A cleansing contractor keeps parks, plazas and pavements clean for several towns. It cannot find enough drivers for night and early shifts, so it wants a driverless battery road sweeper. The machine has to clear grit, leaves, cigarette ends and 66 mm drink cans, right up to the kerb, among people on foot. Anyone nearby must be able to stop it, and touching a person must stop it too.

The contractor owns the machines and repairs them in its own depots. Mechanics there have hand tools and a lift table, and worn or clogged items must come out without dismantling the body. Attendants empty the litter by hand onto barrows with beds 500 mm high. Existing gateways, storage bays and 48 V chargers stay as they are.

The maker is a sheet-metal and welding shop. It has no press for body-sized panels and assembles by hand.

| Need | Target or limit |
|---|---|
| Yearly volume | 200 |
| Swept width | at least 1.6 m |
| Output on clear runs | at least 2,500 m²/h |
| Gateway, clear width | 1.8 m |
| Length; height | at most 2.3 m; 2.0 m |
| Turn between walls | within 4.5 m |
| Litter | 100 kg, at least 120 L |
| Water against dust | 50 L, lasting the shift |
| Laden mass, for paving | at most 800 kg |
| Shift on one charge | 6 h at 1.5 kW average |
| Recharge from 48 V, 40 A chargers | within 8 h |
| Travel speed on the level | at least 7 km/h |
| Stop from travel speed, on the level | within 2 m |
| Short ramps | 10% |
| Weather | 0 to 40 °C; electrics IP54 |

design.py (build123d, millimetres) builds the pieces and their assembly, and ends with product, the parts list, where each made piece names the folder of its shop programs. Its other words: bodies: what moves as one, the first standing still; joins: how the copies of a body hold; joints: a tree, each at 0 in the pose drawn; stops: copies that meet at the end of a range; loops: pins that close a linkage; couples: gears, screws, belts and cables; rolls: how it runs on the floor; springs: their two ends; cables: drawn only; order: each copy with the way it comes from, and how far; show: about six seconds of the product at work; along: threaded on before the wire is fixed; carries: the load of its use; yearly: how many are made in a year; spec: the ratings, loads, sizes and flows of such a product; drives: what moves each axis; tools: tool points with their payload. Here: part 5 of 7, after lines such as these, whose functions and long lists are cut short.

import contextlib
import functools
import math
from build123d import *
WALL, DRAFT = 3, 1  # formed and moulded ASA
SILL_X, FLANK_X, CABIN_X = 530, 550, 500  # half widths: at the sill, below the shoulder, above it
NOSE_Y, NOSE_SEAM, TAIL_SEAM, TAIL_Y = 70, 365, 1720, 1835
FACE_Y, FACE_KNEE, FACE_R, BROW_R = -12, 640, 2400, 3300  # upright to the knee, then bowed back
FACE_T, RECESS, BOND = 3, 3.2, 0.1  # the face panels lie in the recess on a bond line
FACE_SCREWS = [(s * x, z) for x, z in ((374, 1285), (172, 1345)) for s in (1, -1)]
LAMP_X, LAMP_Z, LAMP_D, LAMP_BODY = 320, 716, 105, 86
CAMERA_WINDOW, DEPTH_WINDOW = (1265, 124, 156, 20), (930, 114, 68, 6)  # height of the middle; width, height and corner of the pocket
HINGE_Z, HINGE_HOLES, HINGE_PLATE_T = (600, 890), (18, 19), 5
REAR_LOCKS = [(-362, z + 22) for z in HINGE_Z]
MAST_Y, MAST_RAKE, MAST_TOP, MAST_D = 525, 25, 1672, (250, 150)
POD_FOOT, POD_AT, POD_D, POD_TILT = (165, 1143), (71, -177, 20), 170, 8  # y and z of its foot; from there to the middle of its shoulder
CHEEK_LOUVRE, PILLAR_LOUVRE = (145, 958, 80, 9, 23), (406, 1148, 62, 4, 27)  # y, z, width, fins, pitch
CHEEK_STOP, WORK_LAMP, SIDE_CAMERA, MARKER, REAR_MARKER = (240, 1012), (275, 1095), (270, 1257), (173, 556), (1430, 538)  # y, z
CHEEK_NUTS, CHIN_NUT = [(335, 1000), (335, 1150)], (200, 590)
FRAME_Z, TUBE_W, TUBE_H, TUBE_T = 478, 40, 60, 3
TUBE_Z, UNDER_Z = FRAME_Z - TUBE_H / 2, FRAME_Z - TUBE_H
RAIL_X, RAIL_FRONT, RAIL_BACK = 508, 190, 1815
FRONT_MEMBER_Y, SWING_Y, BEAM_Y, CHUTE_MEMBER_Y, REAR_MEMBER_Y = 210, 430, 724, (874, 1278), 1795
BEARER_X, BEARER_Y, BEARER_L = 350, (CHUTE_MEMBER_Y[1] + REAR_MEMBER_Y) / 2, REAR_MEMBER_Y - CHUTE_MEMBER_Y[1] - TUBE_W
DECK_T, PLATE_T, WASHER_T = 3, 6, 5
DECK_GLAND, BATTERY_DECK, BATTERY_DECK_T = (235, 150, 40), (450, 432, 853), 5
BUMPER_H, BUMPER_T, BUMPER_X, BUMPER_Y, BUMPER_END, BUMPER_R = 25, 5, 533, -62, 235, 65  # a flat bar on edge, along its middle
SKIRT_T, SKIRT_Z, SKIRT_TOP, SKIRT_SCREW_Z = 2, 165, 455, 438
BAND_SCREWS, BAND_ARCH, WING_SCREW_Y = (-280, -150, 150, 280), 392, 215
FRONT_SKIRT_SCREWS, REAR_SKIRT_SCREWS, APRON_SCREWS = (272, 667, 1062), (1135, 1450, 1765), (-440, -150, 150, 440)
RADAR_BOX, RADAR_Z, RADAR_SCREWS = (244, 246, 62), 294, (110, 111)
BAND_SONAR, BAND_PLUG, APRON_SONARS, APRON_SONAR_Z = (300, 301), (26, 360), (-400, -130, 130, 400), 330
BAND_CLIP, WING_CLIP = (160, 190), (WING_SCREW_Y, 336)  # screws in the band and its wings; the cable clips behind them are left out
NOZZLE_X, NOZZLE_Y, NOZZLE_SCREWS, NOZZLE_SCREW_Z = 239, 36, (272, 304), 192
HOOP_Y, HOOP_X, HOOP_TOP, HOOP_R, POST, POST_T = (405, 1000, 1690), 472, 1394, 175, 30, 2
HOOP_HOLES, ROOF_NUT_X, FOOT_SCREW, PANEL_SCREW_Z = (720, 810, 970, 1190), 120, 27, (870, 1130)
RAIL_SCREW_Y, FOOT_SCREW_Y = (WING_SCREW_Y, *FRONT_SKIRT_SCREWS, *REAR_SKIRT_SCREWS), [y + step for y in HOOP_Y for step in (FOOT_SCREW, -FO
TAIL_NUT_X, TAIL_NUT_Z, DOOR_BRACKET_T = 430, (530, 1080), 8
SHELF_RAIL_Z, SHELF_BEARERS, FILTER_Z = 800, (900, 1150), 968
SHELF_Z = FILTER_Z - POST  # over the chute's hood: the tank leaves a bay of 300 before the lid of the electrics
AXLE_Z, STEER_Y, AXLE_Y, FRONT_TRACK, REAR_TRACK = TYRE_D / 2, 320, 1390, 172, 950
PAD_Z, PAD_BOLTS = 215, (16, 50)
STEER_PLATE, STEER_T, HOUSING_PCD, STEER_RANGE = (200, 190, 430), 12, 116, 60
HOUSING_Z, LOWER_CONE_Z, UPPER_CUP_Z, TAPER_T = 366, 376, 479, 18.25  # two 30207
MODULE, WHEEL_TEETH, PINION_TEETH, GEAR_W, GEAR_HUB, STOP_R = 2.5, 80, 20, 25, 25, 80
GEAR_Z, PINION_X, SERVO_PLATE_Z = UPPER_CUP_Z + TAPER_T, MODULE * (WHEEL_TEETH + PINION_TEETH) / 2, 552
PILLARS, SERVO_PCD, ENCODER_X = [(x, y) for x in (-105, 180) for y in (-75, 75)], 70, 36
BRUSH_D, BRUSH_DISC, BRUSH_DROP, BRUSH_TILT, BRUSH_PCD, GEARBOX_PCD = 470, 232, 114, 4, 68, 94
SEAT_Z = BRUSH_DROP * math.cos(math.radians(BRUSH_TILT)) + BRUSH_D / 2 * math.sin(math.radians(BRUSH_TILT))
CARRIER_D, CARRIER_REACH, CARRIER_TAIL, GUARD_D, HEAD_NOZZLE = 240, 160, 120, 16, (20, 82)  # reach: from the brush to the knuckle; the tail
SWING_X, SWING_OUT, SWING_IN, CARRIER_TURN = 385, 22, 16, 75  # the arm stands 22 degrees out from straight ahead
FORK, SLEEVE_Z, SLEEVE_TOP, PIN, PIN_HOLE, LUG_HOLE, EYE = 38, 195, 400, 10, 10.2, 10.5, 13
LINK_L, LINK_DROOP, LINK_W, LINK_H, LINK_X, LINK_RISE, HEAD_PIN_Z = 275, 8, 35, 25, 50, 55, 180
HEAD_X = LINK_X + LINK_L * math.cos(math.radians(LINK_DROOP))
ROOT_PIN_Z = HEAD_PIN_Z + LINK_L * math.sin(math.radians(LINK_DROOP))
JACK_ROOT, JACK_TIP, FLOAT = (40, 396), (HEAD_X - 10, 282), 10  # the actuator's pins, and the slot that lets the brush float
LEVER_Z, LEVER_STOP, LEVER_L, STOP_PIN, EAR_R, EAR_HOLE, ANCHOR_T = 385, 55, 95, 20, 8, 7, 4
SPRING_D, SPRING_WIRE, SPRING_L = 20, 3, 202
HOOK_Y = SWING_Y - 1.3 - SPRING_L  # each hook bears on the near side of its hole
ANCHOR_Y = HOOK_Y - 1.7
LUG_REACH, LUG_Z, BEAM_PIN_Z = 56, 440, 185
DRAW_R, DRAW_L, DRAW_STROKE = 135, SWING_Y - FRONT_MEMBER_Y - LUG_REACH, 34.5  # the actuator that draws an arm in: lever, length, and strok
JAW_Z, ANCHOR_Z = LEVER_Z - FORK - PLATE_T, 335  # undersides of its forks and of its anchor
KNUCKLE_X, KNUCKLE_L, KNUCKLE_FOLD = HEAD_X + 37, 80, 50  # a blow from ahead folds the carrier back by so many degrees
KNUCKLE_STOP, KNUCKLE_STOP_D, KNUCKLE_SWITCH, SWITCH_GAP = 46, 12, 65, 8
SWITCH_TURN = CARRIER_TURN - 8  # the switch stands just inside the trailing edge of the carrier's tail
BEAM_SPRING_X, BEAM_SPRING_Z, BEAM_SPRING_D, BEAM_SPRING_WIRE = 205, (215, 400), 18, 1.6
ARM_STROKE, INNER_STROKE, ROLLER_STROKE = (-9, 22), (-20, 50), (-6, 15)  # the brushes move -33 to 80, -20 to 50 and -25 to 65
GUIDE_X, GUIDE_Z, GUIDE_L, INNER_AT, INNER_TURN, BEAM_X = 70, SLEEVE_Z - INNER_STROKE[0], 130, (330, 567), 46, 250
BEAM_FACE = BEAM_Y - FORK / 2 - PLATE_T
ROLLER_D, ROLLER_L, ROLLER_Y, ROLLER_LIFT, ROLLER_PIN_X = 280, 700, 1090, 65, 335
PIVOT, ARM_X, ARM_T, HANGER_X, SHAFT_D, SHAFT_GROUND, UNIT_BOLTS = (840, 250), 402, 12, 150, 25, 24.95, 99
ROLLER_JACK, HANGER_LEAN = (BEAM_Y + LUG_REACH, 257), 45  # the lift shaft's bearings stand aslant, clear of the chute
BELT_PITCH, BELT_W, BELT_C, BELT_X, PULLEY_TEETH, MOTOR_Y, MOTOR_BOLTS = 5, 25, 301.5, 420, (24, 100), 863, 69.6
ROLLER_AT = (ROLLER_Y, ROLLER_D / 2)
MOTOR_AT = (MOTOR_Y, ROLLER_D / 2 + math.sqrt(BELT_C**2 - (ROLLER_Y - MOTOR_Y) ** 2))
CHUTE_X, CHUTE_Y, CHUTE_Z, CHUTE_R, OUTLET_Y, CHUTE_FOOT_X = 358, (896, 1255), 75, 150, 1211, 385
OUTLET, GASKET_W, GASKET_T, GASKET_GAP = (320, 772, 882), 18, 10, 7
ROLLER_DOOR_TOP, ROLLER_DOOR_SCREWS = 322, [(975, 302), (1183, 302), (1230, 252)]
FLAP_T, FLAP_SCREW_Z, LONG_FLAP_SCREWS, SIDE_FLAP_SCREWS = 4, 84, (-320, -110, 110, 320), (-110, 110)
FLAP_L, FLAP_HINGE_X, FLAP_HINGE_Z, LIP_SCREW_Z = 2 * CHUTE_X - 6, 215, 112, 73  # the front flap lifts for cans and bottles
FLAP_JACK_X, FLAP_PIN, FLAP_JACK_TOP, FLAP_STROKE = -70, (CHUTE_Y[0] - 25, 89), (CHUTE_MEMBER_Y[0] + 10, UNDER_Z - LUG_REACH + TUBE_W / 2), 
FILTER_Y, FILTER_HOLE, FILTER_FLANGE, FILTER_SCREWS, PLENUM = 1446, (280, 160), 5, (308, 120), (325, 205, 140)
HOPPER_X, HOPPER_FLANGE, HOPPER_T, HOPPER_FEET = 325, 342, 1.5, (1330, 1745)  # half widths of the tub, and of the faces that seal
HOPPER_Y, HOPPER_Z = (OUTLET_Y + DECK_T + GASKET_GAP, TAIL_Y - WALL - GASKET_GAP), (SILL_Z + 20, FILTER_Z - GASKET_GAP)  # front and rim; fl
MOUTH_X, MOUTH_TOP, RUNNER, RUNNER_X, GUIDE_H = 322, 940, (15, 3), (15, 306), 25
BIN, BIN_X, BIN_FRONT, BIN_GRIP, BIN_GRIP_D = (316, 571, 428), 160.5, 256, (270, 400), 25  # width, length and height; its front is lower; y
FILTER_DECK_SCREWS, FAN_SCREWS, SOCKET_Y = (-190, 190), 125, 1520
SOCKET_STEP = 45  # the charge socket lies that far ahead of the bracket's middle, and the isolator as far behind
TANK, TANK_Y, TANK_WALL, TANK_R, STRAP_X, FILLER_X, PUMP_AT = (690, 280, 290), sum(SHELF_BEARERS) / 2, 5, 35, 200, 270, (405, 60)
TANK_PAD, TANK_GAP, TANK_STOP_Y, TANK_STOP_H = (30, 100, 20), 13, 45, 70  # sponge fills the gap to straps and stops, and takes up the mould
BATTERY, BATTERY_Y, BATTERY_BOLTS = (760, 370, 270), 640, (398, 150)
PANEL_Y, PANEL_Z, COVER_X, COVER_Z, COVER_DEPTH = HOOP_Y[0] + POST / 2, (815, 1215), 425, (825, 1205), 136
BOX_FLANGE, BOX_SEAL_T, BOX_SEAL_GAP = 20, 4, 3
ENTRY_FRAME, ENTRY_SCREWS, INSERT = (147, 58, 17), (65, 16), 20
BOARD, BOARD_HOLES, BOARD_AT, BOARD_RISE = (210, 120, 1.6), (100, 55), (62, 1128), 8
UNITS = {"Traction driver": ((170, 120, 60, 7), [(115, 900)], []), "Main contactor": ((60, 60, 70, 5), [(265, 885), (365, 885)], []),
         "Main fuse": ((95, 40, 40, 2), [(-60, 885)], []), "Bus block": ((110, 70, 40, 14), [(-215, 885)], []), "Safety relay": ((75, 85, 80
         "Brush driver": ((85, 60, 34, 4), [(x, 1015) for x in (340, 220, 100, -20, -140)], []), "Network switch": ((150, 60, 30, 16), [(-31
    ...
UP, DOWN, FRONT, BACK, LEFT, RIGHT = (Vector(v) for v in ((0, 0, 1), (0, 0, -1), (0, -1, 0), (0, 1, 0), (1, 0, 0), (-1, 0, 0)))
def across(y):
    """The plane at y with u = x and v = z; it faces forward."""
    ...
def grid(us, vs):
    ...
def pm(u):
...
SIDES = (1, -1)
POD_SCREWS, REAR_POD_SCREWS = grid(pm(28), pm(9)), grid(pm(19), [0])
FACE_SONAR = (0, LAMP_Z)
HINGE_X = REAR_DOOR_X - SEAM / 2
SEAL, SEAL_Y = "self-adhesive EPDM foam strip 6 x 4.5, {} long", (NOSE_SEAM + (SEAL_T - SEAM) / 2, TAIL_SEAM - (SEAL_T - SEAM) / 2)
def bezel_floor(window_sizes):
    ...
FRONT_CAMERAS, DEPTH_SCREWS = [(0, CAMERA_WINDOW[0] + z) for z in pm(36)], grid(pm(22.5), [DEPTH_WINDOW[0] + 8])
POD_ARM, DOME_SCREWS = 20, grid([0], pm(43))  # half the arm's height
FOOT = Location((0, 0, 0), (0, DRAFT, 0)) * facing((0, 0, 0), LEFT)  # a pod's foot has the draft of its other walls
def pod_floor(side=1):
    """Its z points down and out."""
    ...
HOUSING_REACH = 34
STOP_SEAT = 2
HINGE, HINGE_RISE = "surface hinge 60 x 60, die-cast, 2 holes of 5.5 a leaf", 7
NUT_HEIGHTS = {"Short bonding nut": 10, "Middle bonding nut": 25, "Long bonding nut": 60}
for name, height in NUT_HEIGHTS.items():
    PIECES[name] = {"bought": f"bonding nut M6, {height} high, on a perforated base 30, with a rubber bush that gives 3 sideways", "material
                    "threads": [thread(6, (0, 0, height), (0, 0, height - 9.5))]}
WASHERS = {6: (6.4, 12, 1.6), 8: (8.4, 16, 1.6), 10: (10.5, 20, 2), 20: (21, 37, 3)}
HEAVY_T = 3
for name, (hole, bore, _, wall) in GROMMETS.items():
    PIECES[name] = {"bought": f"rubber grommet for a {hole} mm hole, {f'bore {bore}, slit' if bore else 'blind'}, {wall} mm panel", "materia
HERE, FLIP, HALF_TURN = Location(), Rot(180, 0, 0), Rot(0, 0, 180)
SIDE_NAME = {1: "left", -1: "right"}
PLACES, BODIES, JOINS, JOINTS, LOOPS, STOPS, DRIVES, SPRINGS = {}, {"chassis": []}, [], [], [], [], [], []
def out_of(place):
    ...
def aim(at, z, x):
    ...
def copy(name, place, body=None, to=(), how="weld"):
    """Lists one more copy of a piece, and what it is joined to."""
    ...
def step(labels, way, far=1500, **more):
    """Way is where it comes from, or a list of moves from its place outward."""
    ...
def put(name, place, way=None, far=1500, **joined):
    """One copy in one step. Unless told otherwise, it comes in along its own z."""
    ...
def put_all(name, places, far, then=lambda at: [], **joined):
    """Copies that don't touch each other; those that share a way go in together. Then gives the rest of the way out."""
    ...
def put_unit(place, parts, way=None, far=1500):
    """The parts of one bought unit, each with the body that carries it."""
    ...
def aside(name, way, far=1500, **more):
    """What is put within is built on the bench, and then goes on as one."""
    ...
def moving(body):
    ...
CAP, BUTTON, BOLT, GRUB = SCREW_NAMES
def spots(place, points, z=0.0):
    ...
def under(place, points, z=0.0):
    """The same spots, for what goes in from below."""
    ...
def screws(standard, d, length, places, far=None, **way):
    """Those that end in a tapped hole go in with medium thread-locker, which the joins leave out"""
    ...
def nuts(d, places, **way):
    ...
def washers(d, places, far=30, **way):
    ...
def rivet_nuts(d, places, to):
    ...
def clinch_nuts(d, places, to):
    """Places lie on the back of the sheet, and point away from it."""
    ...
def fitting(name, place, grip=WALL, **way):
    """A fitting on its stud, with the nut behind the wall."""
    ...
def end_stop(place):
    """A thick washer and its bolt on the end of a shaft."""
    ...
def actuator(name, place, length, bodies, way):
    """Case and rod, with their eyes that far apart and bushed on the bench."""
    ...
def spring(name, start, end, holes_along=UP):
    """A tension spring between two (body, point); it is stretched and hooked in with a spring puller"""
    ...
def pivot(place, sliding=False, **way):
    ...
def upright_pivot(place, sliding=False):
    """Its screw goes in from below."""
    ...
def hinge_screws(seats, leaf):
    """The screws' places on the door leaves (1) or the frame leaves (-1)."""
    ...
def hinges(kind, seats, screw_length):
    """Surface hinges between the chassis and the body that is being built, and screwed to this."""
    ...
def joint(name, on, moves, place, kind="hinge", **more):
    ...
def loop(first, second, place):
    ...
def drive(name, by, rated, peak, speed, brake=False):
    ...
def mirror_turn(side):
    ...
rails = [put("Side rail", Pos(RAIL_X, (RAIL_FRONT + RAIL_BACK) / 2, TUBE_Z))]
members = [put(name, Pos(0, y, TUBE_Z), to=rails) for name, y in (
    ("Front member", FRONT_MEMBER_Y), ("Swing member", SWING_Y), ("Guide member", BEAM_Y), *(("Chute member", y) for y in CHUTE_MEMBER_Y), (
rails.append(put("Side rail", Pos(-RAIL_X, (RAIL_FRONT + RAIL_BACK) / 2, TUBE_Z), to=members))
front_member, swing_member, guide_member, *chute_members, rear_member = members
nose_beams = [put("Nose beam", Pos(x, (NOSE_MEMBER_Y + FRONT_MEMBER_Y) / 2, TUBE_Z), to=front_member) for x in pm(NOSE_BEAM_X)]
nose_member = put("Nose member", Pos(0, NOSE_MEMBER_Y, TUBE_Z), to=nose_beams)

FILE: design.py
STEERING, BATTERY_SEAT = Pos(0, STEER_Y, 0), Pos(0, BATTERY_Y, FRAME_Z + BATTERY_DECK_T)
steering_plate = put("Steering plate", Pos(0, STEER_Y, FRAME_Z), to=[front_member, swing_member])
front_deck = put("Front deck", Pos(0, 0, FRAME_Z), to=[nose_member, front_member, *nose_beams, *rails])
battery_deck = put("Battery deck", Pos(0, BATTERY_Y, FRAME_Z), to=[swing_member, guide_member, chute_members[0]])
put_all("Weld nut", under(BATTERY_SEAT, grid(*map(pm, BATTERY_BOLTS)), -BATTERY_DECK_T), 100, to=battery_deck)
BUMPER_Z, CHIN_Y = FRAME_Z - BUMPER_H / 2, FACE_Y + RECESS + WALL
bumper = put("Bumper", Pos(0, 0, BUMPER_Z), DOWN, to=front_deck)
axle_bearers = [put("Axle bearer", Pos(x, BEARER_Y, TUBE_Z), to=[chute_members[1], rear_member]) for x in pm(BEARER_X)]
for side, bearer in zip(SIDES, axle_bearers):
    post = put("Axle post", Pos(side * BEARER_X, AXLE_Y, (UNDER_Z + PAD_Z + STEER_T) / 2), DOWN, to=bearer)
    put("Axle foot", Pos(side * BEARER_X, AXLE_Y, PAD_Z), DOWN, to=post)
    put("Steering stop", Pos(0, STEER_Y, FRAME_Z + STEER_T) * Rot(0, 0, side * (STEER_RANGE + 12) - 90), to=steering_plate)
    put("Pivot post", Pos(side * SWING_X, SWING_Y, UNDER_Z), DOWN, to=swing_member)
    put("Guide post", Pos(side * GUIDE_X, BEAM_Y, UNDER_Z), DOWN, to=guide_member)
    put("Stop pin", Pos(side * (SWING_X - LEVER_STOP), SWING_Y, UNDER_Z), DOWN, to=swing_member)
    put("Spring anchor", Pos(side * (SWING_X - LEVER_L), ANCHOR_Y, LEVER_Z + PLATE_T / 2), DOWN, to=front_member)
    anchor = put("Actuator anchor", Pos(side * (SWING_X - DRAW_R - 9), FRONT_MEMBER_Y, (UNDER_Z + ANCHOR_Z) / 2), DOWN, to=front_member)
    for z in (LEVER_Z, JAW_Z):
        put("Actuator lug", aim((side * (SWING_X - DRAW_R), SWING_Y - DRAW_L, z + PLATE_T / 2), RIGHT * side, DOWN * side) * Pos(-PLATE_T / 2, 0, 0), DOWN, to=anchor)
    put("Spring ear", Pos(side * BEAM_SPRING_X, BEAM_FACE + PLATE_T / 2, BEAM_SPRING_Z[1]), DOWN, to=guide_member)
    put("Actuator lug", Pos(FLAP_JACK_X + side * (FORK + PLATE_T) / 2 - PLATE_T / 2, *FLAP_JACK_TOP) * aim((0, 0, 0), FRONT, LEFT), DOWN, to=chute_members[0])
    for ahead in SIDES:
        put("Actuator lug", Pos(0, BEAM_Y - ahead * LUG_REACH, LUG_Z) * mirror_turn(ahead) * Pos(side * (FORK + PLATE_T) / 2 - PLATE_T / 2, 0, 0), DOWN, to=guide_member)
    put("Roller hanger", Pos(side * (HANGER_X + ARM_T / 2) - ARM_T / 2, *PIVOT), DOWN, to=chute_members[0])
    put("Chin bracket", Pos(side * CHIN_NUT[0], CHIN_Y + NUT_HEIGHTS["Long bonding nut"], FRAME_Z + DECK_T), to=front_deck)
for side in SIDES:
    put("Gear guard", Pos(GEAR_CASE_X, STEER_Y, FRAME_Z + STEER_T) * mirror_turn(side), to=steering_plate)
put("Front safety edge", Pos(0, 0, BUMPER_Z), FRONT, to=bumper, how="glue")
put_all("Deck grommet", spots(HERE, grid(pm(DECK_GLAND[0]), DECK_GLAND[1:2]), FRAME_Z + DECK_T), 30, to=front_deck, how="press")
for side, rail in zip(SIDES, rails):
    rivet_nuts(6, [on_side(SILL_X - SKIRT_T, y, SKIRT_SCREW_Z, side) for y in RAIL_SCREW_Y] + spots(HERE, grid([side * RAIL_X], FOOT_SCREW_Y), FRAME_Z), rail)
for member, y in zip(chute_members, CHUTE_MEMBER_Y):
    rivet_nuts(6, spots(HERE, grid(pm(CHUTE_FOOT_X), [y]), FRAME_Z), member)
for bearer, x in zip(axle_bearers, pm(BEARER_X)):
    rivet_nuts(6, spots(HERE, grid([x], HOPPER_FEET), FRAME_Z), bearer)
rivet_nuts(6, [facing((x, SKIRT_T, SKIRT_SCREW_Z), FRONT) for x in BAND_SCREWS], nose_member)
rivet_nuts(6, [facing((x, RAIL_BACK, SKIRT_SCREW_Z), BACK) for x in APRON_SCREWS], rear_member)


# ---------------------------------------------------------------- rear axle and steering
def wheel(place, body):
    tyre, _ = put_unit(place, [("Tyre", body), ("Rim", body)], [out_of(place) * 120, DOWN * 600])
    with moving(body):
        screws(BOLT, 10, 20, spots(place, WHEEL_BOLTS, 5))
    return [body, tyre]


REAR_HUBS = {f"{SIDE_NAME[side]} rear wheel": facing((side * REAR_TRACK / 2, AXLE_Y, AXLE_Z), LEFT * side) for side in SIDES}
transaxle, *half_shafts = copy("Transaxle", Pos(0, AXLE_Y, AXLE_Z)), *(copy("Half shaft", place, body) for body, place in REAR_HUBS.items())
step([transaxle, *half_shafts], DOWN)
screws(BOLT, 10, 25, [spot for x in pm(BEARER_X) for spot in under(Pos(x, AXLE_Y, PAD_Z - 12), PAD_HOLES)])
WHEELS = [wheel(place, body) for body, place in REAR_HUBS.items()]
for (body, place), half_shaft in zip(REAR_HUBS.items(), half_shafts):
    joint(body, "chassis", body, facing(place.position, LEFT))
    drive(body, [transaxle, half_shaft], 55, 125, 720, True)

UPPER_TAPER, LOWER_TAPER = STEERING * Pos(0, 0, UPPER_CUP_Z), STEERING * Pos(0, 0, LOWER_CUP_Z) * FLIP
with aside("steering head", DOWN):  # on the press: each cup goes into the housing and the tight cone onto the kingpin by itself, so that no force passes the rollers
    housing = put("Steering housing", STEERING)
    put_all("Taper cup", [LOWER_TAPER, UPPER_TAPER], 100, to=housing, how="press")
    with moving("steered leg"):
        with aside("kingpin", DOWN):
            kingpin = put("Kingpin", STEERING)
            put("Taper cone", LOWER_TAPER, UP, to=kingpin, how="press")
        put("Taper cone", UPPER_TAPER)
    put("Kingpin seal", STEERING * Pos(0, 0, HOUSING_Z), DOWN, to=housing, how="press")
    put("Gear seal", STEERING * Pos(0, 0, HOUSING_TOP) * FLIP, UP, to=housing, how="press")
screws(CAP, 8, 25, under(STEERING, circle_of(HOUSING_PCD, 6, 0), FRAME_Z - 14))
with moving("steered leg"):
    put("Steering key", aim((11, STEER_Y, KEY_Z), LEFT, UP), [LEFT * 5, UP * 80])
    with aside("steering gear", UP):
        gear = put("Steering gear", STEERING * Pos(0, 0, GEAR_Z))
        put("Stop dowel", STEERING * Pos(0, -STOP_R, GEAR_TOP - 35), to=gear, how="press")
    washers(20, [STEERING * Pos(0, 0, GEAR_TOP)])
    nuts(20, [STEERING * Pos(0, 0, GEAR_TOP + WASHERS[20][2])])
    put("Encoder magnet", STEERING * Pos(0, 0, KINGPIN_TOP - MAGNET_POCKET[1]), to=kingpin, how="glue")
    front_axle = put("Front axle", aim((0, STEER_Y, AXLE_Z), LEFT, UP))
    put("Axle pin", facing((0, STEER_Y + 22.5, AXLE_Z), FRONT), to=[kingpin, front_axle], how="press")
for side in SIDES:
    body, place = f"{SIDE_NAME[side]} front wheel", facing((0, STEER_Y, AXLE_Z), LEFT * side)
    with aside(f"{SIDE_NAME[side]} front hub", LEFT * side):
        hub = put("Front hub", place, body=body)
        for z, way in ((HUB_IN, -side), (HUB_OUT - 15, side)):
            _, outer = put_unit(place * Pos(0, 0, z), [("Bearing inner ring", "steered leg"), ("Bearing outer ring", body)], LEFT * way, 60)
            JOINS.append([outer, hub, "press"])
            if z == HUB_IN:
                put("Hub spacer", place, far=80, body="steered leg")
    with moving("steered leg"):
        end_stop(place * Pos(0, 0, HUB_OUT))
    WHEELS.append(wheel(place * Pos(0, 0, FRONT_TRACK / 2), body))
    joint(body, "steered leg", body, facing(place.position + LEFT * (side * FRONT_TRACK / 2), LEFT))
SERVO_PLATE = STEERING * Pos(0, 0, SERVO_PLATE_Z)
SERVO_SEAT, HALF_TOOTH = SERVO_PLATE * Pos(PINION_X, 0, PLATE_T), Rot(0, 0, 180 / PINION_TEETH)
put_all("Servo pillar", spots(STEERING, PILLARS, FRAME_Z + STEER_T), 100)
with aside("steering drive", UP):
    put("Servo plate", SERVO_PLATE)
    servo = put_unit(SERVO_SEAT, [("Steering servo", "chassis"), ("Servo shaft", "steering pinion", HALF_TOOTH)])
    screws(BUTTON, 5, 16, under(SERVO_SEAT, circle_of(SERVO_PCD, 4), -PLATE_T))
    with moving("steering pinion"):
        pinion = put("Steering pinion", SERVO_SEAT * HALF_TOOTH * Pos(0, 0, SERVO_SHAFT), DOWN)
        put("Shaft washer", SERVO_SEAT * Pos(0, 0, SERVO_SHAFT) * FLIP)
        screws(CAP, 5, 16, under(SERVO_SEAT, [(0, 0)], SERVO_SHAFT - DECK_T))
screws(CAP, 8, 80, spots(SERVO_PLATE, PILLARS, PLATE_T))
put("Steering encoder", SERVO_PLATE * Pos(0, 0, PLATE_T))
screws(CAP, 4, 10, spots(SERVO_PLATE, grid([0], pm(ENCODER_X)), PLATE_T + 4))
JOINTS.insert(0, {"name": "steer", "type": "hinge", "on": "chassis", "moves": "steered leg", "at": [0, STEER_Y, FRAME_Z], "axis": [0, 0, 1], "range": [-STEER_RANGE, STEER_RANGE]})
joint("steering pinion", "chassis", "steering pinion", SERVO_SEAT)
drive("steer", servo, 110, 250, 60)
COUPLES = [{"follows": "steering pinion", "drive": "steer", "ratio": -WHEEL_TEETH / PINION_TEETH, "between": [pinion, gear]}]

# ---------------------------------------------------------------- chute and roller
CHUTE_SIDE_X, ROLLER_DOOR_X = CHUTE_X + DECK_T, -CHUTE_X - 2 * DECK_T
on_wall = lambda x, points, way: [facing((x, y, z), way) for y, z in points]
with aside("chute", UP):
    chute_sides = [put("Left chute side", Pos(CHUTE_X, 0, 0))]
    chute_walls = [put(name, HERE, RIGHT, to=chute_sides) for name in ("Chute front", "Chute back")]
    chute_sides.append(put("Right chute side", Pos(-CHUTE_SIDE_X, 0, 0), RIGHT, to=chute_walls))
    chute_flange = put("Chute flange", Pos(0, OUTLET_Y, 0), BACK, to=chute_sides + chute_walls)
    for side, wall in zip(SIDES, chute_sides):
        put("Chute foot", Pos(side * CHUTE_SIDE_X, sum(CHUTE_MEMBER_Y) / 2, FRAME_Z) * mirror_turn(side), LEFT * side, to=wall)
    clinch_nuts(5, on_wall(CHUTE_X, SIDE_FLAP_HOLES, RIGHT), chute_sides[0])
    clinch_nuts(6, on_wall(-CHUTE_X, ROLLER_DOOR_SCREWS, LEFT), chute_sides[1])
    clinch_nuts(5, spots(facing((0, CHUTE_Y[0], 0), BACK), flap_hinge_holes(FLAP_HINGE_Z + HINGE_HOLES[0]), SKIRT_T), chute_walls[0])
    clinch_nuts(5, spots(facing((0, CHUTE_Y[1], 0), FRONT), grid(LONG_FLAP_SCREWS, [FLAP_SCREW_Z]), SKIRT_T), chute_walls[1])
screws(CAP, 6, 16, spots(HERE, grid(pm(CHUTE_FOOT_X), CHUTE_MEMBER_Y), FRAME_Z + 4))
with aside("roller door", [RIGHT * 20, DOWN * 500]):
    clinch_nuts(5, on_wall(-CHUTE_SIDE_X, SIDE_FLAP_HOLES, LEFT), put("Roller door", Pos(ROLLER_DOOR_X, 0, 0)))
screws(BUTTON, 6, 12, on_wall(ROLLER_DOOR_X, ROLLER_DOOR_SCREWS, RIGHT))
put("Outlet gasket", Location(across(HOPPER_Y[0] + 1)), BACK, to=chute_flange, how="glue")
FLAP_RUN = Vector(0, *FLAP_PIN) - Vector(0, *FLAP_JACK_TOP)
FLAP_JACK_AT = aim((FLAP_JACK_X, *FLAP_JACK_TOP), FLAP_RUN, LEFT.cross(FLAP_RUN))
flap_jack = actuator("Flap actuator", FLAP_JACK_AT, FLAP_RUN.length, ("flap actuator", "flap actuator rod"), [FRONT * 50, DOWN * 600])
pivot(facing((FLAP_JACK_X, *FLAP_JACK_TOP), LEFT))


def bearing_unit(place, fixed, turning):
    put_unit(place, [("Bearing unit", fixed), ("Bearing unit ring", turning)], far=500)


def lock_bearing(place, turning):
    with moving(turning):
        screws(GRUB, 6, 6, [place * aim((SHAFT_GROUND / 2 + 6, 0, 31), LEFT, UP)])


HANGER_UNITS = [aim((side * (HANGER_X + ARM_T), *PIVOT), LEFT * side, (0, *polar(-1, HANGER_LEAN))) for side in SIDES]
with aside("lift shaft", DOWN):
    lift_shaft = put("Lift shaft", Pos(0, *PIVOT), body="roller arms")
    for side, place in zip(SIDES, HANGER_UNITS):
        put("Lift lever", Pos(side * (FORK + PLATE_T) / 2 - PLATE_T / 2, *PIVOT), LEFT * side, body="roller arms", to=lift_shaft)
        bearing_unit(place, "chassis", "roller arms")
        lock_bearing(place, "roller arms")
screws(CAP, 12, 25, [spot for place in HANGER_UNITS for spot in spots(place, grid(pm(UNIT_BOLTS / 2), [0]), 14)])
with aside("roller", DOWN), moving("roller"):
    roller_shaft = put("Roller shaft", Pos(0, *ROLLER_AT))
    put("Roller pin", Pos(ROLLER_PIN_X, *ROLLER_AT) * Pos(0, 0, -40), far=200, to=roller_shaft, how="press")
    put("Roller brush", Pos(0, *ROLLER_AT), RIGHT)
    put("Roller spacer", facing((-ROLLER_L / 2, *ROLLER_AT), RIGHT))
MOTOR_SEAT = aim((ARM_X, *MOTOR_AT), LEFT, UP)
for side, name in zip(SIDES, ("Drive arm", "Idler arm")):
    place = aim((side * ARM_X, *ROLLER_AT), LEFT * -side, (0, *polar(1, ROLLER_LEAN)))
    with aside(name.lower(), LEFT * side), moving("roller arms"):
        put(name, Pos(side * (ARM_X + ARM_T / 2) - ARM_T / 2, 0, 0))
        bearing_unit(place, "roller arms", "roller")
        screws(CAP, 12, 25, spots(place, grid(pm(UNIT_BOLTS / 2), [0]), 14))
        if side > 0:
            roller_motor = put_unit(MOTOR_SEAT, [("Roller motor", "roller arms"), ("Roller motor shaft", "roller motor")], RIGHT)
            put_all("Heavy washer", spots(MOTOR_SEAT, MOTOR_HOLES, ARM_T), 30)
            screws(BUTTON, 6, 25, spots(MOTOR_SEAT, MOTOR_HOLES, ARM_T + HEAVY_T))
    with moving("roller arms"):
        end_stop(facing((side * (ARM_X + ARM_T), *PIVOT), LEFT * side))
    lock_bearing(place, "roller")
put("Belt back plate", BELT_PLACE * Pos(0, 0, ARM_X + ARM_T - BELT_X), body="roller arms")
put("Roller key", Pos(ROLLER_KEY_X, *ROLLER_AT) * Pos(0, 0, 8.5), far=40, body="roller")
pulleys = []
for name, at, body, radius, length in (("Motor pulley", MOTOR_AT, "roller motor", 7, 6), ("Roller pulley", ROLLER_AT, "roller", SHAFT_GROUND / 2, 10)):
    with moving(body):
        pulleys.append(put(name, place := aim((BELT_X, *at), LEFT, UP)))
        screws(GRUB, 6, length, [place * aim((0, radius + length, SET_SCREW_Z), BACK, UP)])
belt = copy("Roller belt", BELT_PLACE, "roller arms")
step([belt], None, in_place="wound")  # it is slipped over the pulleys with the motor slack in its slots
with moving("roller arms"):
    put_all("Spacer sleeve", spots(place := BELT_PLACE * Pos(0, 0, ARM_X + ARM_T + HOPPER_T - BELT_X), GUARD_POSTS), 200)
    put("Belt guard", place * Pos(0, 0, SPACER_L))
    screws(BUTTON, 6, 70, spots(place, GUARD_POSTS, SPACER_L + HOPPER_T))
JACK_TOP = aim((0, ROLLER_JACK[0], LUG_Z), DOWN, FRONT)
jack = actuator("Short actuator", JACK_TOP, LUG_Z - ROLLER_JACK[1], ("roller actuator", "roller actuator rod"), [Vector(0, 0, -30), Vector(0, -1, -1) * 600])
pivot(facing(JACK_TOP.position, LEFT))
with moving("roller arms"):
    pivot(facing((0, *ROLLER_JACK), LEFT), sliding=True)
joint("roller arms", "chassis", "roller arms", facing((0, *PIVOT), LEFT))
joint("roller actuator", "chassis", "roller actuator", facing(JACK_TOP.position, LEFT))
joint("roller lift", "roller actuator", "roller actuator rod", JACK_TOP, "slide", range=list(ROLLER_STROKE))
loop("roller actuator rod", "roller arms", facing((0, *ROLLER_JACK), LEFT))
joint("roller", "roller arms", "roller", facing((0, *ROLLER_AT), RIGHT))  # its bristles sweep forward along the road, and up the front wall
joint("roller motor", "roller arms", "roller motor", MOTOR_SEAT)
COUPLES.append({"follows": "roller motor", "drive": "roller", "between": pulleys, "belt": belt})
drive("roller lift", jack, 1500, 1500, 6, True)
drive("roller", roller_motor, 9.5, 19, 4320)
for kind, at, way, points in (("Long", (0, CHUTE_Y[1]), BACK, LONG_FLAP_SCREWS),
                              *(("Side", (x, CHUTE_MID), LEFT * side, SIDE_FLAP_SCREWS) for side, x in zip(SIDES, (CHUTE_SIDE_X, ROLLER_DOOR_X)))):
    place = facing((*at, FLAP_SCREW_Z), way)
    put(f"{kind} flap", place, DOWN)
    put(f"{kind} clamp", place * Pos(0, 0, FLAP_T), DOWN)
    screws(BUTTON, 5, 12, spots(place, grid(points, [0]), FLAP_T + SKIRT_T))

FLAP_BACK, FLAP_HINGES = facing((0, CHUTE_Y[0] + DECK_T, 0), BACK), [aim((x, CHUTE_Y[0], FLAP_HINGE_Z), FRONT, DOWN) for x in pm(FLAP_HINGE_X)]
with aside("front flap", [DOWN * 3, FRONT * 10, DOWN * 400]), moving("front flap"):
    plate = put("Flap plate", Pos(0, CHUTE_Y[0], 0))
    for side in SIDES:
        put("Flap lever", Pos(FLAP_JACK_X + side * (FORK + PLATE_T) / 2 - PLATE_T / 2, *FLAP_PIN), FRONT, to=plate)
    clinch_nuts(5, spots(FLAP_BACK, flap_hinge_holes(FLAP_HINGE_Z - HINGE_HOLES[0])) + under(FLAP_BACK, points := grid(LONG_FLAP_SCREWS, [LIP_SCREW_Z]), -DECK_T), plate)
    put("Flap lip", Pos(FLAP_BACK.position), BACK)
    put("Long clamp", FLAP_BACK * Pos(0, LIP_SCREW_Z, FLAP_T))
    screws(BUTTON, 5, 12, spots(FLAP_BACK, points, FLAP_T + SKIRT_T))
    hinges("Hinge", FLAP_HINGES, 10)
screws(BUTTON, 5, 8, hinge_screws(FLAP_HINGES, -1))
with moving("front flap"):
    pivot(facing((FLAP_JACK_X, *FLAP_PIN), LEFT))
joint("front flap", "chassis", "front flap", facing((0, CHUTE_Y[0] - HINGE_RISE, FLAP_HINGE_Z), RIGHT))
joint("flap actuator", "chassis", "flap actuator", facing((FLAP_JACK_X, *FLAP_JACK_TOP), LEFT))
joint("flap lift", "flap actuator", "flap actuator rod", FLAP_JACK_AT * FLIP, "slide", range=[0, FLAP_STROKE])
loop("flap actuator rod", "front flap", facing((FLAP_JACK_X, *FLAP_PIN), LEFT))
drive("flap lift", flap_jack, 150, 150, 45, True)

# ---------------------------------------------------------------- front band
BAND = facing((0, 0, 0), FRONT)

with aside("front band", DOWN):
    band = put("Front band", HERE)
    fitting("Radar", BAND * Pos(0, RADAR_Z), SKIRT_T)
    put_all("Spacer sleeve", spots(BAND * Pos(0, RADAR_Z), grid(*map(pm, RADAR_SCREWS))), 100)
    put("Radar cover", BAND * Pos(0, RADAR_Z))
    screws(CAP, 6, 75, spots(BAND * Pos(0, RADAR_Z), grid(*map(pm, RADAR_SCREWS)), RADAR_BOX[2]))
    nuts(6, under(BAND * Pos(0, RADAR_Z), grid(*map(pm, RADAR_SCREWS)), -SKIRT_T))
    put("Band plug", Location(band_facet(1)) * Pos(*BAND_PLUG), far=40, to=band, how="snap")
    put("Edge grommet", edge_lead(), far=30, to=band, how="press")
    for side in SIDES:
        fitting("Ultrasonic sensor", BAND * Pos(side * BAND_SONAR[0], BAND_SONAR[1]), SKIRT_T)
        put("Nozzle bracket", Pos(side * sum(NOZZLE_SCREWS) / 2, SKIRT_T, NOZZLE_SCREW_Z), BACK)
        screws(BUTTON, 6, 16, spots(BAND, points := [(side * x, NOZZLE_SCREW_Z) for x in NOZZLE_SCREWS]))
        nuts(6, under(BAND, points, -SKIRT_T - DECK_T))
        screws(BUTTON, 6, 12, seats := [BAND * Pos(side * BAND_CLIP[0], BAND_CLIP[1]), on_side(SILL_X, *WING_CLIP, side)])
        nuts(6, [seat * Pos(0, 0, -SKIRT_T) * FLIP for seat in seats])
        fitting("Spray nozzle", Pos(side * NOZZLE_X, NOZZLE_Y, NOZZLE_SCREW_Z - 24) * FLIP)
screws(BUTTON, 6, 16, spots(BAND, grid(BAND_SCREWS, [SKIRT_SCREW_Z])) + [on_side(SILL_X, WING_SCREW_Y, SKIRT_SCREW_Z, side) for side in SIDES])


# ---------------------------------------------------------------- disc brushes
def disc_brush(name, seat, on, side):
    """Motor, hub and brush on a carrier. The left brushes turn clockwise from above, the right ones the other way."""
    motor = put_unit(seat, [("Brush motor", on), ("Brush shaft", name)], far=100)
    screws(BUTTON, 6, 16, under(seat, GEARBOX_BOLTS))
    with moving(name):
        put("Brush hub", seat, -out_of(seat), 100)
        put("Shaft washer", seat * Pos(0, 0, -34) * FLIP, far=100)
        screws(CAP, 5, 16, under(seat, [(0, 0)], -34 - DECK_T))
        put("Disc brush", seat, -out_of(seat), 200)
        screws(CAP, 6, 16, under(seat, BRUSH_BOLTS, -22))
    joint(name, on, name, seat * (FLIP if side > 0 else HERE))
    drive(name, motor, 7, 14, 600)


def sleeve_bushes(sleeve, place, length):
    return put_all("Post bush", [place * Pos(0, 0, length), place * FLIP], 40, to=sleeve, how="press")


def heading(side, degrees):
    """A direction on the left, or its mirror image on the right."""
    return 90 + side * (degrees - 90)


ARMS = {side: Pos(side * SWING_X, SWING_Y, 0) * Rot(0, 0, heading(side, SWING_OUT - 90)) for side in SIDES}
CARRIERS = {side: ARMS[side] * KNUCKLE * Rot(0, 0, side * CARRIER_TURN) * Pos(CARRIER_REACH, 0, 0) for side in SIDES}
JACK_RUN = Vector(JACK_TIP[0] - JACK_ROOT[0], 0, JACK_TIP[1] - JACK_ROOT[1])
ARM_JACK = aim((JACK_ROOT[0], 0, JACK_ROOT[1]), JACK_RUN, BACK.cross(JACK_RUN))
SWING_JACKS = {side: aim((side * (SWING_X - DRAW_R), SWING_Y - DRAW_L, LEVER_Z - FORK / 2), BACK, LEFT * side) for side in SIDES}
KNUCKLE_SWITCHES = {side: ARMS[side] * KNUCKLE * Rot(0, 0, side * SWITCH_TURN) * Pos(-KNUCKLE_SWITCH, 0, KNUCKLE_PLATE_Z) * FLIP for side in SIDES}
for side in SIDES:
    arm, name = ARMS[side], SIDE_NAME[side]
    swing, head, knuckle, ahead = f"{name} swing", f"{name} head", f"{name} knuckle", Plane(arm).x_dir
    pin = lambda x, z: arm * facing((x, 0, z), BACK * side)
    cheeks = [arm * Pos(0, y, 0) for y in (FORK / 2 + PLATE_T, -FORK / 2)]
    with aside(f"{name} arm", DOWN):
        with moving(swing):
            sleeve = put("Swing sleeve", arm * Pos(0, 0, SLEEVE_Z))
            forks = [put("Swing cheek", place, ahead, to=sleeve) for place in cheeks]
            put("Swing lever", Pos(side * SWING_X, SWING_Y, LEVER_Z) * (HALF_TURN if side > 0 else Pos(0, 0, PLATE_T) * FLIP), UP, to=[sleeve, *forks])
            put("Swing jaw", Pos(side * SWING_X, SWING_Y, JAW_Z) * (HALF_TURN if side > 0 else Pos(0, 0, PLATE_T) * FLIP), RIGHT * side, to=forks[side > 0])
            sleeve_bushes(sleeve, arm * Pos(0, 0, SLEEVE_Z), SLEEVE_TOP - SLEEVE_Z)
        for body, rise in ((f"{name} lower link", 0), (f"{name} upper link", LINK_RISE)):
            place = arm * Pos(LINK_X, 0, ROOT_PIN_Z + rise) * Rot(0, LINK_DROOP, 0)
            with aside(body, ahead), moving(body):
                link = put("Lift link", place)
                put_all("Link bush", [place * facing((x, y, 0), (0, y, 0)) for x in (0, LINK_L) for y in pm(LINK_W / 2)], 30, to=link, how="press")
            with moving(swing):
                pivot(pin(LINK_X, ROOT_PIN_Z + rise))
        jack = actuator("Long actuator", arm * ARM_JACK, JACK_RUN.length, (f"{name} actuator", f"{name} actuator rod"), out_of(arm * ARM_JACK))
        with moving(swing):
            pivot(pin(*JACK_ROOT))
        with moving(head):
            with aside(head, ahead):
                sleeve = put("Knuckle sleeve", seat := arm * KNUCKLE * Pos(0, 0, PLATE_T + 1.5))
                plate = put("Knuckle plate", arm * KNUCKLE * Pos(0, 0, KNUCKLE_PLATE_Z) * (HERE if side > 0 else Pos(0, 0, PLATE_T) * FLIP), to=sleeve)
                for place in cheeks:
                    put("Head cheek", place, out_of(seat), to=[sleeve, plate])
                sleeve_bushes(sleeve, seat, KNUCKLE_L)
                fitting("Knuckle switch", KNUCKLE_SWITCHES[side], PLATE_T)
                with aside(knuckle, -out_of(seat)), moving(knuckle):
                    carrier = put("Brush carrier", CARRIERS[side])
                    put("Brush guard", CARRIERS[side] * Pos(0, 0, PLATE_T / 2), to=carrier)
                    put("Knuckle pin", arm * KNUCKLE, to=carrier)
                    knuckle_stop = put("Knuckle stop", CARRIERS[side] * Pos(KNUCKLE_STOP - CARRIER_REACH, 0, 0), to=carrier)
                with moving(knuckle):
                    end_stop(arm * KNUCKLE * Pos(0, 0, KNUCKLE_TOP))
            for at in ((HEAD_X, HEAD_PIN_Z), (HEAD_X, HEAD_PIN_Z + LINK_RISE), JACK_TIP):
                pivot(pin(*at), sliding=at == JACK_TIP)
        with moving(knuckle):
            put("Brush nozzle", CARRIERS[side] * Pos(HEAD_NOZZLE[0], -side * HEAD_NOZZLE[1], PLATE_T) * Rot(0, 0, -side * 80))
            disc_brush(f"{name} brush", CARRIERS[side], knuckle, side)
    end_stop(arm * Pos(0, 0, UNDER_Z + POST_END) * FLIP)
    draw = actuator("Swing actuator", SWING_JACKS[side], DRAW_L, (f"{swing} actuator", f"{swing} actuator rod"), [RIGHT * (side * 40), DOWN * 600])
    root, tip = (Pos((SWING_JACKS[side] * Pos(0, 0, z)).position) for z in (0, DRAW_L))
    upright_pivot(root)
    with moving(swing):
        upright_pivot(tip, sliding=True)
    hook = Vector(side * (SWING_X - LEVER_L), HOOK_Y, LEVER_Z + PLATE_T / 2)
    spring("Swing spring", ("chassis", hook), (swing, hook + BACK * SPRING_L))
    spring("Relief spring", *zip((swing, knuckle), ((arm * Pos(hook)).position for hook in relief_hooks(side))))
    brush_joint = JOINTS.pop()
    joint(swing, "chassis", swing, arm * Pos(0, 0, SLEEVE_Z) * (FLIP if side > 0 else HERE))
    joint(f"{swing} actuator", "chassis", f"{swing} actuator", root)
    joint(f"{name} draw", f"{swing} actuator", f"{swing} actuator rod", SWING_JACKS[side], "slide", range=[0, DRAW_STROKE])
    loop(f"{swing} actuator rod", swing, tip)  # the lever's slot also lets a kerb swing the arm in, ahead of this pin
    joint(f"{name} lower link", swing, f"{name} lower link", pin(LINK_X, ROOT_PIN_Z))
    joint(f"{name} upper link", swing, f"{name} upper link", pin(LINK_X, ROOT_PIN_Z + LINK_RISE))
    joint(head, f"{name} lower link", head, pin(HEAD_X, HEAD_PIN_Z))
    joint(f"{name} actuator", swing, f"{name} actuator", pin(*JACK_ROOT))
    joint(f"{name} lift", f"{name} actuator", f"{name} actuator rod", arm * ARM_JACK * FLIP, "slide", range=list(ARM_STROKE))
    joint(knuckle, head, knuckle, arm * KNUCKLE * (HERE if side > 0 else FLIP), range=[0, KNUCKLE_FOLD])
    JOINTS.append(brush_joint)
    loop(f"{name} upper link", head, pin(HEAD_X, HEAD_PIN_Z + LINK_RISE))
    loop(f"{name} actuator rod", head, pin(*JACK_TIP))  # the head floats in a slot on this pin, as do roller and inner beam on theirs
    STOPS += [{"joint": knuckle, "at": angle, "between": [knuckle_stop, plate]} for angle in (0, KNUCKLE_FOLD)]
    drive(f"{name} draw", draw, 500, 500, 15, True)
    drive(f"{name} lift", jack, 1500, 1500, 6, True)

INNER_CARRIERS = {side: Pos(side * INNER_AT[0], INNER_AT[1], SEAT_Z) * Rot(BRUSH_TILT, 0, 0) * Rot(0, 0, heading(side, -INNER_TURN)) for side in SIDES}
INNER_JACK = aim((0, BEAM_Y - LUG_REACH, LUG_Z), DOWN, BACK)
jack = actuator("Long actuator", INNER_JACK, LUG_Z - BEAM_PIN_Z, ("chassis", "inner beam"), DOWN)
pivot(facing(INNER_JACK.position, LEFT))
with aside("inner beam", DOWN), moving("inner beam"):
    beam, guide_bushes = put("Inner beam", Pos(0, BEAM_FACE, 0)), []
    for side in SIDES:
        sleeve = put("Guide sleeve", place := Pos(side * GUIDE_X, BEAM_Y, GUIDE_Z), BACK, to=beam)
        guide_bushes.append(sleeve_bushes(sleeve, place, GUIDE_L))
        put("Beam lug", Pos(side * (FORK + PLATE_T) / 2 - PLATE_T / 2, BEAM_Y - LUG_REACH, BEAM_PIN_Z), FRONT, to=beam)
        put("Brush carrier", INNER_CARRIERS[side], DOWN, to=beam)
        disc_brush(f"{SIDE_NAME[side]} inner brush", INNER_CARRIERS[side], "inner beam", side)
guide_washers = [end_stop(Pos(x, BEAM_Y, UNDER_Z + POST_END) * FLIP) for x in pm(GUIDE_X)]
with moving("inner beam"):
    pivot(facing((0, BEAM_Y - LUG_REACH, BEAM_PIN_Z), LEFT), sliding=True, then=lambda at: [FRONT * 100, RIGHT * 65, DOWN * 600])
for side in SIDES:
    spring("Beam spring", *zip(("chassis", "inner beam"), beam_hooks(side)), BACK)
JOINTS.insert(-2, {"name": "inner lift", "type": "slide", "on": "chassis", "moves": "inner beam", "at": [0, BEAM_Y, GUIDE_Z], "axis": [0, 0, 1], "range": list(INNER_STROKE)})
STOPS += [{"joint": "inner lift", "at": INNER_STROKE[0], "between": [guide_bushes[0][1], guide_washers[0]]}, {"joint": "inner lift", "at": INNER_STROKE[1], "between": jack[::-1]}]
drive("inner lift", jack, 1500, 1500, 6, True)

# ---------------------------------------------------------------- hopper and body frame
HOPPER_SWITCH_AT, HOPPER_FLOOR = facing((HOPPER_SWITCH[0], HOPPER_Y[1], HOPPER_SWITCH[1]), BACK), Pos(0, sum(TUB_Y) / 2, HOPPER_Z[0])
with aside("hopper", [BACK * 10, UP * 900]):
    tub = put("Hopper tub", HERE)
    put_all("Hopper runner", spots(HOPPER_FLOOR, [(side * x, 0) for side, x in grid(SIDES, RUNNER_X)]), 600, to=tub)
    put_all("Bin guide", spots(HOPPER_FLOOR, grid((0, *pm(2 * BIN_X)), [0])), 600, to=tub)
    for y in HOPPER_FEET:
        put("Hopper foot", Pos(0, y, FRAME_Z), DOWN, to=tub)
    hopper_front = put("Hopper front", HERE, FRONT, to=tub)
    put("Hopper sill", Pos(0, TUB_Y[0], OUTLET[1]), BACK, to=hopper_front)
    top = put("Hopper top", Pos(0, FILTER_Y, HOPPER_Z[1]), to=[tub, hopper_front])
    rim = put("Hopper rim", Pos(0, HOPPER_Y[1], 0), BACK, to=[tub, top])
    put("Hopper seal", Pos(0, HOPPER_Y[1], 0), BACK, to=rim, how="glue")
    put("Filter gasket", Pos(0, FILTER_Y, HOPPER_Z[1]), to=top, how="glue")
    fitting("Hopper switch", HOPPER_SWITCH_AT)
screws(CAP, 6, 16, spots(HERE, grid(pm(BEARER_X), HOPPER_FEET), FRAME_Z + SKIRT_T))
CHEEK_LUGS = {side: [on_cheek(*at, side) * mirror_turn(side) * Pos(0, 0, -depth) for at, depth in zip(CHEEK_NUTS, (0, DECK_T))] for side in SIDES}  # the upper nut stands on the pod's backing
CHEEK_GAP, TAIL_GAP = WALL + NUT_HEIGHTS["Middle bonding nut"], WALL + NUT_HEIGHTS["Short bonding nut"]
SHELF = Pos(0, TANK_Y, SHELF_Z)
PUMP = SHELF * Pos(*PUMP_AT, DECK_T)
with aside("body frame", UP):
    hoops = [put("Hoop", Pos(0, HOOP_Y[0], 0))]
    for name, k, z in (("Shelf rail", 0, SHELF_RAIL_Z), ("Filter rail", 1, FILTER_Z)):
        ties = [put(name, Pos(x, sum(HOOP_Y[k:k + 2]) / 2, z - POST / 2), BACK, to=hoops[k]) for x in pm(HOOP_X)]
        if not k:
            posts = [put("Shelf post", Pos(x, SHELF_BEARERS[0], (z + SHELF_Z - POST) / 2), to=tie) for x, tie in zip(pm(HOOP_X), ties)]
        hoops.append(put("Hoop", Pos(0, HOOP_Y[k + 1], 0), BACK, to=ties))
    bearers = [put("Shelf bearer", Pos(0, y, SHELF_Z - POST / 2), way, to=seats) for y, way, seats in zip(SHELF_BEARERS, (UP, DOWN), (posts, ties))]
    shelf = put("Tank shelf", SHELF, [UP * 50, BACK * 1200], to=bearers)
    tank_stops = [put("Tank stop", SHELF * Pos(0, TANK_STOP_Y, DECK_T) * mirror_turn(side) * Pos(TANK[0] / 2 + TANK_GAP, 0, 0), to=shelf) for side in SIDES]
    hinge_plates = {}
    for side in SIDES:
        for hoop, y in zip(hoops, HOOP_Y):
            put("Hoop foot", Pos(side * HOOP_X, y, FRAME_Z) * mirror_turn(side), DOWN, to=hoop)
        for z in TAIL_NUT_Z:
            put("Tail bracket", Pos(side * TAIL_NUT_X, TAIL_Y - TAIL_GAP, z) * Rot(0, 90 - 90 * side, 0), BACK, to=hoops[2])
        for z in HINGE_Z:
            seat = on_tail(side * (HINGE_X + HINGE_HOLES[0]), z) * Pos(0, 0, -WALL)
            bracket = put("Door bracket", Pos(seat.position + FRONT * HINGE_PLATE_T) * Rot(0, 90 - 90 * side, 0), BACK, to=hoops[2])
            hinge_plates[side, z] = put("Hinge plate", seat, to=bracket)
        for place in CHEEK_LUGS[side]:
            put("Cheek lug", place * Pos(0, 0, -CHEEK_GAP - DECK_T), FRONT, to=hoops[0])
    mast_arm = put("Mast arm", Pos(0, HOOP_Y[0] + (POST + MAST_ARM_L) / 2, HOOP_TOP), to=hoops[0])
    put("Mast post", Pos(0, MAST_Y, MAST_POST_TOP), to=mast_arm)
    rivet_nuts(5, [facing((x, PANEL_Y, z), BACK) for x, z in grid(pm(HOOP_X), PANEL_SCREW_Z)], hoops[0])
    for hoop, y in zip(hoops, HOOP_Y):
        rivet_nuts(6, seats := spots(HERE, grid(pm(ROOF_NUT_X), [y]), HOOP_TOP + POST / 2), hoop)
        put_all("Roof pad", seats, 30, to=hoop, how="glue")
    rivet_nuts(6, spots(SHELF, STRAP_FEET, DECK_T), shelf)
    rivet_nuts(5, spots(PUMP, PUMP_FEET), shelf)
    for x, rail in zip(pm(HOOP_X), ties):
        rivet_nuts(5, spots(Pos(x, FILTER_Y, FILTER_Z), grid([0], FILTER_DECK_SCREWS)), rail)
screws(CAP, 6, 20, spots(HERE, grid(pm(RAIL_X), FOOT_SCREW_Y), FRAME_Z + PLATE_T))


# ---------------------------------------------------------------- nose
def bonding_nuts(panel, places, height):
    """Places are on the panel's outside; gives the nuts' free ends."""
    name = next(name for name, high in NUT_HEIGHTS.items() if high == height)
    feet = [place * Pos(0, 0, -WALL) * FLIP for place in places]
    put_all(name, feet, 40, to=panel, how="glue")
    return [foot * Pos(0, 0, height) for foot in feet]


def push_button(kind, place, grip):
    put_unit(place, [(f"{kind} switch", None), (f"{kind} button", None)], far=60)
    put("Stop nut", place * Pos(0, 0, -grip) * FLIP, far=40)


def pod_on(name, clamp, seat, side, points):
    """Screws a pod's foot between its clamp plate and the backed shell, and gives the pod's own place."""
    place = seat * (FOOT if side > 0 else HALF_TURN * FOOT).inverse()
    label = put(name, place, out_of(seat))
    put(clamp, seat * Pos(0, 0, WALL), [out_of(seat) * 2, DOWN * 65])
    screws(CAP, 5, 20, under(seat, points, -WALL - DECK_T))
    nuts(5, spots(seat, points, WALL + SKIRT_T), then=lambda at: [DOWN * 80])
    return label, place


PODS, REAR_PODS, FACE_GRIP = {}, {}, RECESS + WALL
with aside("nose", FRONT):
    nose, ends = put("Nose", HERE), []
    faces = [put(name, HERE, FRONT, to=nose, how="glue") for name in ("Upper face", "Lower face")]
    screws(BUTTON, 5, 16, [on_face(*at) * Pos(0, 0, -BOND) for at in FACE_SCREWS])
    nuts(5, [on_face(*at) * Pos(0, 0, -FACE_GRIP) * FLIP for at in FACE_SCREWS])
    fitting("Ultrasonic sensor", on_face(*FACE_SONAR) * Pos(0, 0, -BOND), FACE_GRIP - BOND)
    for name in ("Camera bezel", "Depth bezel"):
        put(name, HERE, FRONT, to=faces[0], how="glue")
    for x, z in FRONT_CAMERAS:
        fitting("Camera", facing((x, bezel_floor(CAMERA_WINDOW), z), FRONT))
    put("Depth camera", DEPTH_SEAT := facing((0, bezel_floor(DEPTH_WINDOW), DEPTH_SCREWS[0][1]), FRONT))
    screws(CAP, 3, 6, under(DEPTH_SEAT, grid(pm(22.5), [0]), -WALL))
    for side in SIDES:
        name, lamp = SIDE_NAME[side].capitalize(), on_face(side * LAMP_X, LAMP_Z) * Pos(0, 0, -BOND)
        put_unit(lamp, [("Headlamp", None), ("Headlamp lens", None)])
        put("Headlamp nut", lamp * Pos(0, 0, BOND - FACE_GRIP - 0.5) * FLIP, far=70)
        put("Cheek louvre", on_cheek(*CHEEK_LOUVRE[:2], side), to=nose, how="glue")
        put("Stop bezel", on_cheek(*CHEEK_STOP, side), to=nose, how="glue")
        push_button("Stop", on_cheek(*CHEEK_STOP, side) * Pos(0, 0, STOP_SEAT), WALL + STOP_SEAT)
        fitting("Work lamp", on_cheek(*WORK_LAMP, side))
        fitting("Side marker", on_nose(*MARKER, side), WALL + 0.1)
        with aside(f"{name.lower()} side camera", LEFT * side):
            put(f"{name} camera housing", on_cheek(*SIDE_CAMERA, side), to=nose, how="glue")
            fitting("Camera", on_cheek(*SIDE_CAMERA, side) * Pos(0, 0, HOUSING_REACH))
        backing = put("Pod backing", on_cheek(*POD_FOOT, side) * mirror_turn(side) * Pos(0, 0, -WALL - DECK_T), [LEFT * (-side * 60), BACK * 400], to=nose, how="glue")
        for base, place in zip((nose, backing), CHEEK_LUGS[side]):
            ends += bonding_nuts(base, [place], 25)
        pod, PODS[side] = pod_on(f"{name} pod", "Pod clamp", on_cheek(*POD_FOOT, side), side, POD_SCREWS)
        floor = PODS[side] * pod_floor(side)
        with aside(f"{name.lower()} pod floor", out_of(floor), 80):
            clinch_nuts(4, under(floor, DOME_SCREWS), put("Pod floor", floor, to=pod, how="glue"))
        put("Blind spot lidar", floor * Pos(0, 0, DECK_T), far=80)
        screws(CAP, 4, 10, spots(floor, DOME_SCREWS, 2 * DECK_T))
    put("Nose seal", Pos(0, SEAL_Y[0], 0), BACK, to=nose, how="glue")
    ends += bonding_nuts(nose, [on_face(x, CHIN_NUT[1], RECESS) for x in pm(CHIN_NUT[0])], 60)
screws(CAP, 6, 12, [end * Pos(0, 0, DECK_T) for end in ends], 80, then=lambda at: [UP * (1100 - at.Z)] * (at.Z < SHELF_Z))

# ---------------------------------------------------------------- electrics and air
BOX = on_panel(0, BOX_MID)
with aside("electrics", [BACK * 100, UP * 65, BACK * 130, UP * 900]):
    panel, walls = put("Electrics panel", Pos(0, PANEL_Y, 0)), []
    for name, angles, reach, points in (("Long box wall", (180, 0), BOX_HALF, BOX_SCREW_X), ("Short box wall", (90, 270), COVER_X, [0])):
        for place in (BOX * Rot(0, 0, angle) * Pos(0, reach) for angle in angles):
            walls.append(put(name, place, to=[panel, *walls[:2] * (reach == COVER_X)]))
            clinch_nuts(4, under(place, grid(points, [BOX_SCREW_EDGE]), COVER_DEPTH - SKIRT_T), walls[-1])
    for wall, row in zip(walls, ENTRIES):
        clinch_nuts(5, [spot for place in row.values() for spot in under(place, ENTRY_BOLTS, -SKIRT_T)], wall)
        for name, place in row.items():
            with aside(name.lower(), out_of(place), 60):
                put(name, place)
                for half in (place, place * HALF_TURN):
                    put("Entry half", half, -Plane(half).y_dir, 40)
        screws(BUTTON, 5, 25, [spot for place in row.values() for spot in spots(place, ENTRY_BOLTS, ENTRY_FRAME[2])])
    for name in UNITS:
        put_all(name, unit_places(name), 150)
    screws(CAP, 4, 8, [spot for name in UNITS for place in unit_places(name) for spot in spots(place, unit_feet(name), 3)])
    put_all("Board spacer", spots(on_panel(*BOARD_AT), BOARD_SCREWS), 100)
    put("Vehicle controller", on_panel(*BOARD_AT) * Pos(0, 0, BOARD_RISE))
    screws(CAP, 3, 16, spots(on_panel(*BOARD_AT), BOARD_SCREWS, BOARD_RISE + BOARD[2]))
screws(CAP, 5, 20, [on_panel(*at) for at in grid(pm(HOOP_X), PANEL_SCREW_Z)])
with aside("electrics cover", [BACK * 150, UP * 900]):
    cover = put("Electrics cover", lid := BOX * Pos(0, 0, COVER_DEPTH + BOX_SEAL_GAP))
    put("Cover gasket", lid * Pos(0, 0, -BOX_SEAL_T), FRONT, to=cover, how="glue")
screws(CAP, 4, 10, spots(lid, COVER_SCREWS, SKIRT_T))

DECK_TOP, FILTER_SEAT, FAN_SEAT = (Pos(0, FILTER_Y, z) for z in (FILTER_Z + DECK_T, FILTER_Z - FILTER_FLANGE, FAN_Z))
SHAKER = FILTER_SEAT * Pos(sum(x for x, _ in SHAKER_FEET) / 2, 0, FILTER_H + 12)
SOCKET, ISOLATOR = (facing((SOCKET_X, SOCKET_Y - step, FILTER_Z + DECK_T + 48), LEFT) for step in pm(SOCKET_STEP))  # behind the left charge hatch
with aside("filter deck", UP):
    deck = put("Filter deck", Pos(0, FILTER_Y, FILTER_Z))
    plenum = put("Plenum", DECK_TOP, to=deck)
    plenum_ends = [put("Plenum end", DECK_TOP * Pos(0, y, 0), way, to=[plenum, deck]) for y, way in ((SKIRT_T - PLENUM[1], FRONT), (PLENUM[1], BACK))]
    put("Socket bracket", Pos(SOCKET_X, SOCKET_Y, FILTER_Z + DECK_T), to=deck)
    rivet_nuts(5, under(DECK_TOP, FILTER_BOLTS, -DECK_T), deck)
    for name, end, way in zip(("Plenum grommet", "Blind grommet"), plenum_ends, (FRONT, BACK)):
        put(name, DECK_TOP * facing((SHAKER_GLAND[0], way.Y * PLENUM[1], SHAKER_GLAND[1]), way), far=30, to=end, how="press")
    for name, place in (("Charge socket", SOCKET), ("Isolator", ISOLATOR)):
        put(name, place)
        screws(CAP, 5, 16, spots(place, grid(pm(30), [0]), 4))
        nuts(5, under(place, grid(pm(30), [0]), -SKIRT_T))
    fan = put_unit(FAN_SEAT, [("Fan", "chassis"), ("Impeller", "fan")])
    screws(CAP, 5, 8, under(FAN_SEAT, FAN_BOLTS, -SKIRT_T), 200)
screws(CAP, 5, 16, spots(DECK_TOP, grid(pm(HOOP_X), FILTER_DECK_SCREWS)))
put("Exhaust duct", FAN_SEAT * facing((FAN_OUTLET[0], DUCT_Y - 30, FAN_OUTLET[1]), BACK), to=fan[0], how="glue")
joint("fan", "chassis", "fan", FAN_SEAT)
drive("fan", fan, 1.27, 2.5, 18000)

# ---------------------------------------------------------------- tail, filter, bins and rear door
LOCK_SEATS = {f"{name} lock": on_tail(*at) for name, at in zip(("lower", "upper"), REAR_LOCKS)}
for z, seat in zip(HINGE_Z, LOCK_SEATS.values()):
    put("Lock keeper", seat * Pos(-7.5, 0, -WALL - HINGE_PLATE_T), [FRONT * 10, RIGHT * 300], to=hinge_plates[-1, z], how="glue")
